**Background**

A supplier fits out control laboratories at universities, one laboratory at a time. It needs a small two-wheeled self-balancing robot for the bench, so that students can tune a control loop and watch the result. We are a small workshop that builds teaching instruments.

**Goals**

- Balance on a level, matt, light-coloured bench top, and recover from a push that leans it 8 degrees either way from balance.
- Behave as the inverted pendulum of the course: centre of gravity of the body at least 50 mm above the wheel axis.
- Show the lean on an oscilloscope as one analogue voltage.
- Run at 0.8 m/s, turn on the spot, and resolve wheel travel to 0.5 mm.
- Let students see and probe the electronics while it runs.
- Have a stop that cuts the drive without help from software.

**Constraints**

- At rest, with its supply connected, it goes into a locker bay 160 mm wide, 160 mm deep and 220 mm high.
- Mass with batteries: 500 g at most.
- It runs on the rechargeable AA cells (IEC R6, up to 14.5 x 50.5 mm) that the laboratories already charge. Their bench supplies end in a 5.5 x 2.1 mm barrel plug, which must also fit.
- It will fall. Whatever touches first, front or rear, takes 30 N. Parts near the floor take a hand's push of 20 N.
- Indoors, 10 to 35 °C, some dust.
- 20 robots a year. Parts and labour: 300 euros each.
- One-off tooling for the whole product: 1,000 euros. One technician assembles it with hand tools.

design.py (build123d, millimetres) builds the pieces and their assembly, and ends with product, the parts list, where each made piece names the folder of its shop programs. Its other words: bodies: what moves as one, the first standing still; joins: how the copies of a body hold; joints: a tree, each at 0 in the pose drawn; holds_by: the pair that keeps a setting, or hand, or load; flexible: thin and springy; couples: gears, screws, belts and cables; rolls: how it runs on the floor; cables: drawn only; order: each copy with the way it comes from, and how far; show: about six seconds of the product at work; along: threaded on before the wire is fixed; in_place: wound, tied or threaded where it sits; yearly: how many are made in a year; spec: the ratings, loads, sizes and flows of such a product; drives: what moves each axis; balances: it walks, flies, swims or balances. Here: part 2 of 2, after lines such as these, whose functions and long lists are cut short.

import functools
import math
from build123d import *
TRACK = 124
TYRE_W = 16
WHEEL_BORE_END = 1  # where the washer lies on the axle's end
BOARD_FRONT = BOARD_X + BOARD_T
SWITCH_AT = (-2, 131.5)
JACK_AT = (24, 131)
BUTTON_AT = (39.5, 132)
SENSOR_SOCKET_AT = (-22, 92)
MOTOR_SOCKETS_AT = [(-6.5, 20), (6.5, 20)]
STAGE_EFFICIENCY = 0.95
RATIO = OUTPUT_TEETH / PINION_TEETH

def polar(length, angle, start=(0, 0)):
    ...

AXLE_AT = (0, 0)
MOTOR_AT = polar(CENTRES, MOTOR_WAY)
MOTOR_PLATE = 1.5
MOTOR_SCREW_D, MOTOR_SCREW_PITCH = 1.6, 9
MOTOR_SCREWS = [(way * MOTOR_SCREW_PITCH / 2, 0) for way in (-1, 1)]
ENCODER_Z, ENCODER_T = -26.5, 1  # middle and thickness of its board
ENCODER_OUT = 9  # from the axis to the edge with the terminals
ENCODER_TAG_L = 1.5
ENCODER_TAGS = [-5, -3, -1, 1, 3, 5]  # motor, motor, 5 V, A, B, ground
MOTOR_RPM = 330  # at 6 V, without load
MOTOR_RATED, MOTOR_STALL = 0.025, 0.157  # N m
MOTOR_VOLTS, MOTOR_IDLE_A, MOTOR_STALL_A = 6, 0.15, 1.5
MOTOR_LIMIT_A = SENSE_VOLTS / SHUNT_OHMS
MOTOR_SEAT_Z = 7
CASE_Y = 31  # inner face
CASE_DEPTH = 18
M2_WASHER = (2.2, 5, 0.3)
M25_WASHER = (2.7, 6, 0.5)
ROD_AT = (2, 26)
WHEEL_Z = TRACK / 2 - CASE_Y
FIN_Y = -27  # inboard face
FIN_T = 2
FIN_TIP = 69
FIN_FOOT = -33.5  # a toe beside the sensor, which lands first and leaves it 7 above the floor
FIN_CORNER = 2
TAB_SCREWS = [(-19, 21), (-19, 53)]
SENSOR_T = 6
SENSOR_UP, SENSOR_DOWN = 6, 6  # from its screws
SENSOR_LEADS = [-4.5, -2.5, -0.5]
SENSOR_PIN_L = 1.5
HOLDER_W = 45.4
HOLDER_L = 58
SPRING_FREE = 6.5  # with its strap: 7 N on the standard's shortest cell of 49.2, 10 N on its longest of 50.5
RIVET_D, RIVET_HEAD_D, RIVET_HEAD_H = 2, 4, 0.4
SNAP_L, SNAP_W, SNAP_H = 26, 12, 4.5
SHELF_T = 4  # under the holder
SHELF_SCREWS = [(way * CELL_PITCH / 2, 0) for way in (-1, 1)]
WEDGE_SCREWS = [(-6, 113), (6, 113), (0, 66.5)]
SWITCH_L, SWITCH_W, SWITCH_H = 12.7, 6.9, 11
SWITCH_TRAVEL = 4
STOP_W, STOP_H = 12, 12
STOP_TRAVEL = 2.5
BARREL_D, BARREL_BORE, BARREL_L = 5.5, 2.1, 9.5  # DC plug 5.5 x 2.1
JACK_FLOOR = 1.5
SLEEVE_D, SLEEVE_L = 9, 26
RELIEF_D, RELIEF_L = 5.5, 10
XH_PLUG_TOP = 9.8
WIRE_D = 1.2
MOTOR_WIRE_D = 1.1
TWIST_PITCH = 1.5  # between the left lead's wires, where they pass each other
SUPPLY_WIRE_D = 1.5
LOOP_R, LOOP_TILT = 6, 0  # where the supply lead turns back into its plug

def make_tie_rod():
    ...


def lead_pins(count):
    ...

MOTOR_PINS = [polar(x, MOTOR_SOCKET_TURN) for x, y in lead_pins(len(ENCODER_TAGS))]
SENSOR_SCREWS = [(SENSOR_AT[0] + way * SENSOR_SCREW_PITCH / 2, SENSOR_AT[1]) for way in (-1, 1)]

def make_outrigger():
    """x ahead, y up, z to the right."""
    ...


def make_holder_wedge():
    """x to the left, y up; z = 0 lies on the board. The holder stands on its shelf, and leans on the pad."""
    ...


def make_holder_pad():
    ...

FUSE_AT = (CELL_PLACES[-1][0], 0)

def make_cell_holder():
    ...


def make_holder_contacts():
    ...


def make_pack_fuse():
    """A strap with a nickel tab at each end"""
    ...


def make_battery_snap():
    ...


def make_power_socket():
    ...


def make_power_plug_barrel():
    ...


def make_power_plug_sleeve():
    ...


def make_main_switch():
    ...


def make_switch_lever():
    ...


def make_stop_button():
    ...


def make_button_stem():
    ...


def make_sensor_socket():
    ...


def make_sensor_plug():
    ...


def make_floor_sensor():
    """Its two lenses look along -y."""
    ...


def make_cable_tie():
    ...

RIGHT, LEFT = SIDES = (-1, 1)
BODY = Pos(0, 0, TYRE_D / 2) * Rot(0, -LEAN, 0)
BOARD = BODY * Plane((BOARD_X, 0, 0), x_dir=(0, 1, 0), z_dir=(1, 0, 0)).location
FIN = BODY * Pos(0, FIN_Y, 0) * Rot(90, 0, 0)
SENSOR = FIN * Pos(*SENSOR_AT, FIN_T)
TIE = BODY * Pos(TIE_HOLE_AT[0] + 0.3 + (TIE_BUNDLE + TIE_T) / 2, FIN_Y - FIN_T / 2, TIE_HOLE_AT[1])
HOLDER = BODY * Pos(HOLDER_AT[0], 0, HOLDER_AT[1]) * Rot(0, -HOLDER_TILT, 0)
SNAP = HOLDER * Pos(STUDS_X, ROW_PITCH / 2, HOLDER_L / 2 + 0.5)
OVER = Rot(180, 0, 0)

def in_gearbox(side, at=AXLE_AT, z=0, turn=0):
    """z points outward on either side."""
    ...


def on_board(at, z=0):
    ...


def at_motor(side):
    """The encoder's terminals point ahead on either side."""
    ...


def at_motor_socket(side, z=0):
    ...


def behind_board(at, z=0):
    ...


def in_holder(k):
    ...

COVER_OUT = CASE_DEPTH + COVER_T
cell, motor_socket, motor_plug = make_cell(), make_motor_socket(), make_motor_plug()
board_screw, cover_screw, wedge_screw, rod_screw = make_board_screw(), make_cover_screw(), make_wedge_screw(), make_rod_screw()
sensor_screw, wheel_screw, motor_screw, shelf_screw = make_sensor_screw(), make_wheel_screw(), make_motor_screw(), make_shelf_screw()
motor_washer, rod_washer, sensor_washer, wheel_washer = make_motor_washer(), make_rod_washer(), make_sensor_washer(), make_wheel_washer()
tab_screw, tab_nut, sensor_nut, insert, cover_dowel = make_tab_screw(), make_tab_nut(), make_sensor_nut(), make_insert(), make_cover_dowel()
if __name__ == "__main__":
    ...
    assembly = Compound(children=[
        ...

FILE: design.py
        *[in_gearbox(side, z=WHEEL_Z + WHEEL_BORE_END) * wheel_washer for side in SIDES],  # Wheel washer
        *[in_gearbox(side, z=WHEEL_Z + WHEEL_BORE_END + M25_WASHER[2]) * wheel_screw for side in SIDES],  # Wheel screw
        in_gearbox(RIGHT, ROD_AT, -CASE_Y) * make_tie_rod(),  # Tie rod-1
        *[in_gearbox(side, ROD_AT, z) * rod_washer for side in SIDES for z in (CASE_DEPTH - M2_WASHER[2], COVER_OUT)],  # Rod washer
        *[in_gearbox(side, ROD_AT, COVER_OUT + M2_WASHER[2]) * rod_screw for side in SIDES],  # Rod screw
        FIN * make_outrigger(),  # Outrigger-1
        *[behind_board(at) * tab_screw for at in TAB_SCREWS],  # Tab screw
        *[on_board(at, FIN_T) * tab_nut for at in TAB_SCREWS],  # Tab nut
        SENSOR * make_floor_sensor(),  # Floor sensor-1
        *[FIN * Pos(*at, FIN_T + SENSOR_T) * sensor_screw for at in SENSOR_SCREWS],  # Sensor screw
        *[FIN * Pos(*at) * OVER * sensor_washer for at in SENSOR_SCREWS],  # Sensor washer
        *[FIN * Pos(*at, -M2_WASHER[2]) * OVER * sensor_nut for at in SENSOR_SCREWS],  # Sensor nut
        TIE * make_cable_tie(),  # Cable tie-1
        BOARD * make_holder_wedge(),  # Holder wedge-1
        *[on_board(at) * wedge_screw for at in WEDGE_SCREWS],  # Wedge screw
        HOLDER * Plane.YZ.offset(HOLDER_W / 2).location * make_holder_pad(),  # Holder pad-1
        HOLDER * make_cell_holder(),  # Cell holder-1
        HOLDER * make_holder_contacts(),  # Holder contacts-1
        HOLDER * Pos(*FUSE_AT, -HOLDER_L / 2 - RIVET_HEAD_H) * OVER * make_pack_fuse(),  # Pack fuse-1
        *[HOLDER * Pos(*at, -HOLDER_L / 2 - SHELF_T) * OVER * shelf_screw for at in SHELF_SCREWS],  # Shelf screw
        *[in_holder(k) * cell for k in (0, 1, 2, 4, 5)],  # Green cell
        in_holder(3) * cell,  # Silver cell-1
        SNAP * make_battery_snap(),  # Battery snap-1
        on_board(JACK_AT) * make_power_socket(),  # Power socket-1
        on_board(JACK_AT, JACK_FLOOR) * make_power_plug_barrel(),  # Power plug barrel-1
        on_board(JACK_AT, JACK_FLOOR + BARREL_L) * make_power_plug_sleeve(),  # Power plug sleeve-1
        on_board(SWITCH_AT) * make_main_switch(),  # Main switch-1
        on_board(SWITCH_AT) * make_switch_lever(),  # Switch lever-1
        on_board(BUTTON_AT) * make_stop_button(),  # Stop button-1
        on_board(BUTTON_AT) * make_button_stem(),  # Button stem-1
        *[at_motor_socket(side) * motor_socket for side in SIDES],  # Motor socket
        *[at_motor_socket(side) * motor_plug for side in SIDES],  # Motor plug
        on_board(SENSOR_SOCKET_AT) * make_sensor_socket(),  # Sensor socket-1
        on_board(SENSOR_SOCKET_AT) * make_sensor_plug(),  # Sensor plug-1
    ])


# ---------------------------------------------------------------- product
def point(place, x=0, y=0, z=0):
    return [round(v, 3) for v in (place * Pos(x, y, z)).position]


def heading(place, x, y, z):
    return [round(v, 4) for v in ((place * Pos(x, y, z)).position - place.position).normalized()]


def wire(finish, start, via, end, d=WIRE_D):
    """start and end are (point, heading); via are points of the body, some with a heading after them."""
    spots = [start[0], *[point(BODY, *p[:3]) for p in via], end[0]]
    chord = lambda a, b: (Vector(b) - Vector(a)).normalized()
    ways = [start[1], *[p[3] if p[3:] else [round(v, 4) for v in (chord(a, b) + chord(b, c)).normalized()] for p, a, b, c in zip(via, spots, spots[1:], spots[2:])], end[1]]
    return {"d": d, "finish": finish, "through": [["body", p, way] for p, way in zip(spots, ways)]}


AHEAD, BACK, UP, DOWN = [heading(BODY, *way) for way in ((1, 0, 0), (-1, 0, 0), (0, 0, 1), (0, 0, -1))]
OUTWARD = {side: [0, side, 0] for side in SIDES}
INWARD = {side: [0, -side, 0] for side in SIDES}


def supply_wire(finish, way):
    """From the snap over the board's top edge, and round into the plug."""
    shift = way * SUPPLY_WIRE_D * 0.55
    plug_l = JACK_FLOOR + BARREL_L + SLEEVE_L + RELIEF_L
    plug_end = on_board(JACK_AT, plug_l) * Rot(0, 0, LOOP_TILT)
    loop = [(BOARD_FRONT + plug_l + 3 + ahead, *polar(LOOP_R + across, LOOP_TILT, JACK_AT)) for across, ahead in (polar(LOOP_R + shift, angle) for angle in range(0, 181, 30))]
    via = [(-26.5, 11.2 + shift, 139.3), (-15, 19.5 + shift, 144), (1, 25 + shift, 142.3), (17, 27 + shift, 139.3), (44, 31 + shift, 135.5), (*loop[0], AHEAD), *loop[1:-1], (*loop[-1], BACK)]
    return wire(finish, (point(SNAP, -1.5, shift, SNAP_H), heading(SNAP, 0, 0, 1)), via, (point(plug_end, -shift), BACK), SUPPLY_WIRE_D)


def motor_wire(finish, side, k):
    """From pin k of the plug to terminal k of the encoder board. The right lead lies in six nested loops;
    the left motor's terminals run the other way up, so its lead takes half a twist."""
    count = len(ENCODER_TAGS)
    (plug_y, plug_z), pin_z = MOTOR_SOCKETS_AT[side > 0], MOTOR_PINS[k][1]
    tag_y, tag_z = side * (CASE_Y + MOTOR_SEAT_Z + ENCODER_Z), MOTOR_AT[1] - side * ENCODER_TAGS[k]
    middle, radius = (plug_z + pin_z + tag_z) / 2, (plug_z + pin_z - tag_z) / 2
    start = MOTOR_AT[0] + ENCODER_OUT + ENCODER_TAG_L + 1
    aside = ((count - 1) / 2 - k) * TWIST_PITCH if side == LEFT else 0
    via = [(start, plug_y, middle + radius, AHEAD), (start + radius, (plug_y + tag_y) / 2 + aside, middle, DOWN)]
    tag = point(at_motor(side), ENCODER_TAGS[k], -ENCODER_OUT - ENCODER_TAG_L, ENCODER_Z)
    return wire(finish, (point(at_motor_socket(side, XH_PLUG_TOP), *lead_pins(count)[k]), AHEAD), via, (tag, BACK), MOTOR_WIRE_D)


def sensor_wire(k):
    """From the plug through the tie, and down ahead of the outrigger's edge."""
    y, out = FIN_Y - FIN_T / 2 + (k - 1) * (WIRE_D + 0.1), (1 - k) * 0.7
    via = [(37, y + 3.5, 86.5 + out), (50, y + 1, 73.5 + out), (62, y, 63.5 + out), (68.3, y, 59.5), (71, y, 52), (76 + out, y, 28), (77 + out, y, 0), (70.5, y - 3.6, -9 - out)]
    return wire("yellow pvc", (point(on_board(SENSOR_SOCKET_AT, XH_PLUG_TOP), *lead_pins(3)[k]), AHEAD), via, (point(SENSOR, SENSOR_LEADS[2 - k], SENSOR_UP + SENSOR_PIN_L, SENSOR_T / 2), heading(BODY, -1, 0, -1)))


def copies(name, *numbers):
    return [f"{name}-{n}" for n in numbers]


DRIVES = [("right", RIGHT, 1), ("left", LEFT, 2)]  # the number is that of its copies
PEAK_TORQUE = round(MOTOR_STALL * (MOTOR_LIMIT_A - MOTOR_IDLE_A) / (MOTOR_STALL_A - MOTOR_IDLE_A) * RATIO * STAGE_EFFICIENCY, 3)  # at the bridge's current limit
TOE = point(FIN, FIN_TIP - FIN_CORNER, FIN_FOOT + FIN_CORNER, FIN_T / 2)
MOTOR_NAME = f"micro metal gear motor N20, high power, 100:1, {MOTOR_VOLTS} V, {MOTOR_RPM} rpm, {MOTOR_STALL_A} A at stall, Hall encoder 12 counts a turn"
MOTOR_THREADS = [{"male": False, "d": MOTOR_SCREW_D, "pitch": 0.35, "from": [*at, 0], "to": [*at, -MOTOR_PLATE]} for at in MOTOR_SCREWS]
HOLDER_NAME = f"battery holder 6 x AA, two rows, snap studs, conical springs {SPRING_FREE} free, two screw bosses, 7.2 V 3 A"
PLUG_NAME = "DC barrel plug 5.5 x 2.1, 24 V 3 A"
SWITCH_NAME = "slide switch SPDT, 12.7 x 6.9 x 11, 4 mm travel, 3 A"
BUTTON_NAME = "PCB latching push switch 12 x 12, self-locking, 50 V 0.5 A"


def gearbox_steps(name, side, n):
    out, inward = OUTWARD[side], INWARD[side]
    first, second, title = 2 * n - 1, 2 * n, name.title()
    return [
        {"group": f"{name} output", "steps": [{"put": [f"Axle-{n}"]}, {"put": [f"Output gear-{n}"], "from": out, "travel": 25}]},
        {"group": f"{name} cover", "steps": [{"put": [f"{title} gear cover-1"]}, {"put": [f"Axle bush-{second}"], "from": inward, "travel": 10}]},
        {"group": f"{name} gearbox", "steps": [
            {"put": [f"{title} gear case-1"]},
            {"put": copies("Insert", first, second), "from": BACK, "travel": 45},
            {"put": [f"Axle bush-{first}", *copies("Cover dowel", first, second)], "from": out, "travel": 22},
            {"put": [f"Motor-{n}", f"Motor shaft-{n}"], "from": inward, "travel": 40},
            {"put": copies("Motor washer", first, second), "from": out, "travel": 15},
            {"put": copies("Motor screw", first, second), "from": out, "travel": 15},
            {"put": [f"Motor pinion-{n}"], "from": out, "travel": 15},
            {"put": [f"@{name} output"], "from": out, "travel": 22},
            {"put": [f"@{name} cover"], "from": out, "travel": 22},
            {"put": copies("Cover screw", *range(4 * n - 3, 4 * n + 1)), "from": out, "travel": 22}]},
        {"put": [f"@{name} gearbox"], "from": AHEAD, "travel": 50},
        {"put": copies("Board screw", first, second), "from": BACK, "travel": 45},
    ]


def wheel_steps(name, side, n):
    return [
        {"group": f"{name} wheel", "steps": [{"put": [f"Rim-{n}"]}, {"put": [f"Tyre-{n}"], "from": OUTWARD[side], "travel": 20}]},
        {"put": [f"@{name} wheel"], "from": OUTWARD[side], "travel": 20},
        {"put": [f"Wheel washer-{n}"], "from": OUTWARD[side], "travel": 12},
        {"put": [f"Wheel screw-{n}"], "from": OUTWARD[side], "travel": 16},
    ]


product = {
    "name": "Two-wheeled self-balancing robot",
    "yearly": 20,
    "balances": True,
    "pieces": {
        "Main board": {"folder": "main_board", "material": "FR4", "finish": "#7fa866 plastic"},
        "Right gear case": {"folder": "right_gear_case", "material": "PA12", "finish": "#a0a6a4 plastic"},
        "Left gear case": {"folder": "left_gear_case", "material": "PA12", "finish": "#a0a6a4 plastic"},
        "Right gear cover": {"folder": "right_gear_cover", "material": "PA12", "finish": "#a0a6a4 plastic"},
        "Left gear cover": {"folder": "left_gear_cover", "material": "PA12", "finish": "#a0a6a4 plastic"},
        "Motor pinion": {"folder": "motor_pinion", "material": "aluminium 7075-T6", "finish": "aluminium"},
        "Output gear": {"folder": "output_gear", "material": "acetal (POM)", "finish": "white plastic"},
        "Axle": {"folder": "axle", "material": "stainless steel 303", "finish": "stainless steel"},
        "Rim": {"folder": "rim", "material": "PA12", "finish": "white plastic"},
        "Tyre": {"folder": "tyre", "material": "rubber NR", "finish": "black rubber"},
        "Tie rod": {"folder": "tie_rod", "material": "aluminium 6061-T6", "finish": "black paint"},
        "Outrigger": {"folder": "outrigger", "material": "aluminium 5052-H32", "finish": "aluminium"},
        "Holder wedge": {"folder": "holder_wedge", "material": "PA12", "finish": "black plastic"},
        "Holder pad": {"folder": "holder_pad", "material": "foam", "finish": "white foam"},
        "Motor": {"bought": MOTOR_NAME, "material": "steel", "finish": "zinc steel", "grams": 10.5, "threads": MOTOR_THREADS},
        "Motor shaft": {"bought": MOTOR_NAME, "material": "steel", "finish": "steel", "grams": 1.5},
        "Axle bush": {"bought": "flanged plain bush 6 x 8 x 4, flange 12, plastic", "material": "filled pa6 with solid lubricant", "finish": "dark grey plastic", "grams": 0.22},
        "Cell holder": {"bought": HOLDER_NAME, "material": "ABS", "finish": "black plastic", "grams": 12},
        "Holder contacts": {"bought": HOLDER_NAME, "material": "spring steel, nickel plated", "finish": "nickel", "grams": 3, "flexible": True},
        "Pack fuse": {"bought": "resettable PTC strap fuse for cell packs, 2.6 A hold, 15 V, breaks 100 A", "material": "nickel, polymer", "finish": "nickel", "grams": 0.3},
        "Green cell": {"bought": "CELL AA", "material": "steel", "finish": "#16973c plastic", "grams": 23},
        "Silver cell": {"bought": "CELL AA", "material": "steel", "finish": "#c4c8c6 plastic", "grams": 23},
        "Battery snap": {"bought": "PP3 battery snap connector, 3 A", "material": "ABS, nickel plated brass", "finish": "black plastic", "grams": 1.5},
        "Power socket": {"bought": "DC barrel socket 5.5 x 2.1, upright, for boards, 24 V 3 A", "material": "PBT, brass", "finish": "black plastic", "grams": 1.2},
        "Power plug barrel": {"bought": PLUG_NAME, "material": "brass", "finish": "nickel", "grams": 1.4},
        "Power plug sleeve": {"bought": PLUG_NAME, "material": "PVC", "finish": "black plastic", "grams": 1.8},
        "Main switch": {"bought": SWITCH_NAME, "material": "zinc steel", "finish": "zinc steel", "grams": 2},
        "Switch lever": {"bought": SWITCH_NAME, "material": "pom", "finish": "black plastic", "grams": 0.3},
        "Stop button": {"bought": BUTTON_NAME, "material": "pa66", "finish": "black plastic", "grams": 2},
        "Button stem": {"bought": BUTTON_NAME, "material": "pom", "finish": "black plastic", "grams": 0.15},
        "Motor socket": {"bought": "JST XH socket B6B-XH-A, 6 pins, 3 A", "material": "pa66, tinned brass", "finish": "white plastic", "grams": 0.65},
        "Motor plug": {"bought": "JST XH plug XHP-6 with crimp contacts, 3 A", "material": "pa66, tinned bronze", "finish": "white plastic", "grams": 0.6},
        "Sensor socket": {"bought": "JST XH socket B3B-XH-A, 3 pins, 3 A", "material": "pa66, tinned brass", "finish": "white plastic", "grams": 0.35},
        "Sensor plug": {"bought": "JST XH plug XHP-3 with crimp contacts, 3 A", "material": "pa66, tinned bronze", "finish": "white plastic", "grams": 0.3},
        "Floor sensor": {"bought": "reflective infrared sensor, 3 leads, 5 V 20 mA, range 5 to 35 mm", "material": "PC", "finish": "black plastic", "grams": 1.5},
        "Cable tie": {"bought": "cable tie 2.5 x 100, nylon, 80 N", "material": "pa66", "finish": "natural white nylon", "grams": 0.1, "flexible": True},
        "Cover dowel": {"bought": "ISO2338 2x8"},
        "Insert": {"bought": "INSERT M3x4"},
        "Board screw": {"bought": "ISO7045 M3x6", "finish": "blackened steel"},
        "Tab screw": {"bought": "ISO7045 M3x10", "finish": "blackened steel"},
        "Cover screw": {"bought": "TAPPING 2.2x9.5"},
        "Wedge screw": {"bought": "TAPPING 2.2x6.5"},
        "Rod screw": {"bought": "ISO7045 M2x6", "finish": "blackened steel"},
        "Sensor screw": {"bought": "ISO7045 M2x14", "finish": "blackened steel"},
        "Wheel screw": {"bought": "ISO4762 M2.5x6", "finish": "blackened steel"},
        "Motor screw": {"bought": "ISO7045 M1.6x3"},
        "Shelf screw": {"bought": "TAPPING 2.2x9.5"},
        "Motor washer": {"bought": "plain washer DIN 125, 1.7 x 4 x 0.3", "material": "steel", "finish": "zinc steel"},
        "Rod washer": {"bought": "ISO7089 M2"},
        "Sensor washer": {"bought": "ISO7089 M2"},
        "Wheel washer": {"bought": "ISO7089 M2.5"},
        "Tab nut": {"bought": "ISO10511 M3"},
        "Sensor nut": {"bought": "ISO10511 M2"},
    },
    "bodies": {
        "body": ["Main board-1"],
        **{f"{name} wheel": [f"{piece}-{n}" for piece in ("Axle", "Output gear", "Rim", "Tyre", "Wheel washer", "Wheel screw")] for name, side, n in DRIVES},
        **{f"{name} rotor": [f"Motor shaft-{n}", f"Motor pinion-{n}"] for name, side, n in DRIVES},
        "switch lever": ["Switch lever-1"],
        "button stem": ["Button stem-1"],
    },
    # The axles' knurls are drawn plain
    # Each pinion is driven by the flat of its D bore; retaining compound takes up its play, and lets go when the pinion is warmed
    # Screws that bear on nylon through a washer are tightened to 0.04 N m (M1.6) and 0.08 N m (M2); the wheel screw's washer seats on the axle's end
    "joins": [
        *[join for name, side, n in DRIVES for case in [f"{name.title()} gear case-1"] for join in (
            *[[copy, case, "press"] for copy in (*copies("Insert", 2 * n - 1, 2 * n), *copies("Cover dowel", 2 * n - 1, 2 * n), f"Axle bush-{2 * n - 1}")],
            [f"Axle bush-{2 * n}", f"{name.title()} gear cover-1", "press"],
            [f"Motor pinion-{n}", f"Motor shaft-{n}", "glue"],
            [f"Output gear-{n}", f"Axle-{n}", "press"],
            [f"Rim-{n}", f"Axle-{n}", "press"],
            [f"Motor plug-{n}", f"Motor socket-{n}", "press"])],
        ["Pack fuse-1", "Holder contacts-1", "solder"],
        *[[copy, "Main board-1", "solder"] for copy in ("Power socket-1", "Main switch-1", "Stop button-1", "Sensor socket-1", *copies("Motor socket", 1, 2))],
        ["Sensor plug-1", "Sensor socket-1", "press"],
        ["Power plug barrel-1", "Power socket-1", "press"],
        ["Battery snap-1", "Holder contacts-1", "press"],
        ["Holder pad-1", "Holder wedge-1", "glue"],
        ["Cell holder-1", "Holder pad-1", "glue"],
        *[[copy, "Cell holder-1", "snap"] for copy in (*copies("Green cell", 1, 2, 3, 4, 5), "Silver cell-1")],
        ["Cable tie-1", "Outrigger-1", "tie"],
    ],
    "joints": [
        *[{"name": f"{name} {part}", "type": "hinge", "on": "body", "moves": f"{name} {part}", "at": point(in_gearbox(side, at, z)), "axis": [0, 1, 0]}
          for name, side, n in DRIVES
          for part, at, z in (("wheel", AXLE_AT, CASE_DEPTH), ("rotor", MOTOR_AT, MOTOR_SEAT_Z))],
        {"name": "main switch", "type": "slide", "on": "body", "moves": "switch lever", "at": point(on_board(SWITCH_AT, SWITCH_H)), "axis": [0, 1, 0], "range": [0, SWITCH_TRAVEL], "holds_by": ["Switch lever-1", "Main switch-1"]},
        {"name": "stop button", "type": "slide", "on": "body", "moves": "button stem", "at": point(on_board(BUTTON_AT, STOP_H)), "axis": BACK, "range": [0, STOP_TRAVEL], "holds_by": ["Button stem-1", "Stop button-1"]},
    ],
    "couples": [{"follows": f"{name} rotor", "drive": f"{name} wheel", "ratio": -RATIO, "between": [f"Motor pinion-{n}", f"Output gear-{n}"]} for name, side, n in DRIVES],
    "drives": [{"joint": f"{name} wheel", "by": [f"Motor-{n}", f"Motor shaft-{n}"], "rated": round(MOTOR_RATED * RATIO * STAGE_EFFICIENCY, 3),
                "peak": PEAK_TORQUE, "speed": round(6 * MOTOR_RPM / RATIO), "brake": False} for name, side, n in DRIVES],
    "rolls": {"along": [1, 0, 0], "wheels": [["right wheel", "Tyre-1"], ["left wheel", "Tyre-2"]]},
    # Rails: VBAT, 7.2 V from six NiMH cells, 2.3 A at most (2.5 A with both current limits cold), through the 2.6 A pack fuse,
    #        which lies between two cells and so guards snap, supply lead (0.34 mm2) and J1 too, then the 2.6 A resettable fuse F1 and the main switch SW1;
    #        VMOT, the same behind the cut-off transistor Q2, for both bridges;
    #        +5V, 60 mA, from the low-dropout regulator U1, for the controller U2, the trimmers, the lamp, the sensor and both encoders.
    # Right motor: bridge Q20, Q21, Q30, Q31, pulsed to 6 V; its shunt R11 holds it to 1.1 A at stall and in reversal; resettable fuse F2 (0.4 A hold, 0.8 A trip),
    #        which opens on a jam; J2 pins 1 and 2, red and black wire, 0.14 mm2. The bridge brakes by shorting the winding.
    # Right encoder: J2 pins 3 to 6; blue 5 V, yellow A and white B to U2, green return; 1780 counts a turn of the wheel.
    # Left motor and encoder: bridge Q40, Q41, Q50, Q51, R12, F3, J3 and the same lead. U2 shuts both bridges when a driven wheel gives no counts for 0.5 s, or the toe has landed.
    # Floor sensor: J4 and three yellow wires: emitter, 16 mA through R7, pulsed by Q1; collector to the ADC of U2; common return.
    # Stop button SW2: on the board; when it is out, Q2 shuts and both motors are cut, whatever the controller does.
    # Each pair or bundle is drawn as its single wires, without the solder and sleeves at their ends
    "cables": [
        supply_wire("red pvc", 1),
        supply_wire("black pvc", -1),
        *[motor_wire(f"{colour} pvc", side, k) for side in SIDES for k, colour in enumerate(("red", "black", "blue", "yellow", "white", "green"))],
        *[sensor_wire(k) for k in range(3)],
    ],
    "order": [
        {"put": ["Main board-1"]},
        {"put": ["Power socket-1", "Sensor socket-1", *copies("Motor socket", 1, 2)], "from": AHEAD, "travel": 10},
        {"put": ["Main switch-1", "Switch lever-1"], "from": AHEAD, "travel": 15},
        {"put": ["Stop button-1", "Button stem-1"], "from": AHEAD, "travel": 15},
        *[step for drive in DRIVES for step in gearbox_steps(*drive)],
        {"group": "outrigger", "steps": [
            {"put": ["Outrigger-1"]},
            {"put": ["Floor sensor-1"], "from": OUTWARD[RIGHT], "travel": 10},
            {"put": copies("Sensor screw", 1, 2), "from": OUTWARD[RIGHT], "travel": 18},
            {"put": copies("Sensor washer", 1, 2), "from": INWARD[RIGHT], "travel": 18},
            {"put": copies("Sensor nut", 1, 2), "from": INWARD[RIGHT], "travel": 18}]},
        {"put": ["@outrigger"], "from": AHEAD, "travel": 40},
        {"put": copies("Tab screw", 1, 2), "from": BACK, "travel": 45},
        {"put": copies("Tab nut", 1, 2), "from": AHEAD, "travel": 55},
        {"put": copies("Rod washer", 1, 3), "from": UP, "travel": 12},
        {"put": ["Tie rod-1"], "from": UP, "travel": 20},
        *[{"put": [copy], "from": OUTWARD[side], "travel": 14} for name, side, n in DRIVES for copy in (f"Rod washer-{2 * n}", f"Rod screw-{n}")],
        {"group": "cell holder", "steps": [{"put": ["Cell holder-1", "Holder contacts-1"]}, {"put": ["Pack fuse-1"], "from": heading(HOLDER, 0, 0, -1), "travel": 8}]},
        {"group": "battery", "steps": [
            {"put": ["Holder wedge-1"]},
            {"put": ["Holder pad-1"], "from": heading(HOLDER, -1, 0, 0), "travel": 40},
            {"put": ["@cell holder"], "from": heading(HOLDER, -1, 0, 0), "travel": 40},
            {"put": copies("Shelf screw", 1, 2), "from": heading(HOLDER, 0, 0, -1), "travel": 20}]},
        {"put": ["@battery"], "from": BACK, "travel": 40},
        {"put": copies("Wedge screw", 1, 2, 3), "from": AHEAD, "travel": 20},
        *[step for drive in DRIVES for step in wheel_steps(*drive)],
        *[{"put": [copy], "from": OUTWARD[side], "travel": 25} for side, row in ((LEFT, copies("Green cell", 1, 2, 5)), (RIGHT, [*copies("Green cell", 3, 4), "Silver cell-1"])) for copy in row],
        {"put": ["Sensor plug-1", *copies("Motor plug", 1, 2)], "from": AHEAD, "travel": 30},
        {"put": ["Cable tie-1"], "in_place": "tied"},
        {"put": ["Battery snap-1"], "from": heading(HOLDER, 0, 0, 1), "travel": 15},
        {"put": ["Power plug barrel-1", "Power plug sleeve-1"], "from": AHEAD, "travel": 20},
    ],
    "show": [
        {"move": {"stop button": 1.5}, "seconds": 0.5},
        *[{"move": {"roll": step}, "seconds": 0.4} for step in (-25, 15, -6)],
        {"move": {"roll": 280}, "seconds": 1.9},
        {"move": {"roll": -20}, "seconds": 1.9},
        {"move": {"roll": 0}, "seconds": 0.5},
    ],
    # Loads: each motor at its current limit, a fall on the toe and on the holder, and a finger against the toe and the rod.
    "spec": {"grams": 360, "volts": 7.2, "size": [None, TRACK + TYRE_W, None],
             "loads": [*[{"joint": f"{name} wheel", "newton_metres": PEAK_TORQUE} for name, side, n in DRIVES],
                       {"on": "Outrigger-1", "newtons": 30, "way": UP, "at": TOE},
                       {"on": "Cell holder-1", "newtons": 30, "way": AHEAD, "at": point(HOLDER, -HOLDER_W / 2, 0, HOLDER_L / 2)},
                       {"on": "Outrigger-1", "newtons": 20, "way": INWARD[RIGHT], "at": TOE},
                       {"on": "Tie rod-1", "newtons": 20, "way": AHEAD, "at": point(BODY, ROD_AT[0], 0, ROD_AT[1])}]},
}
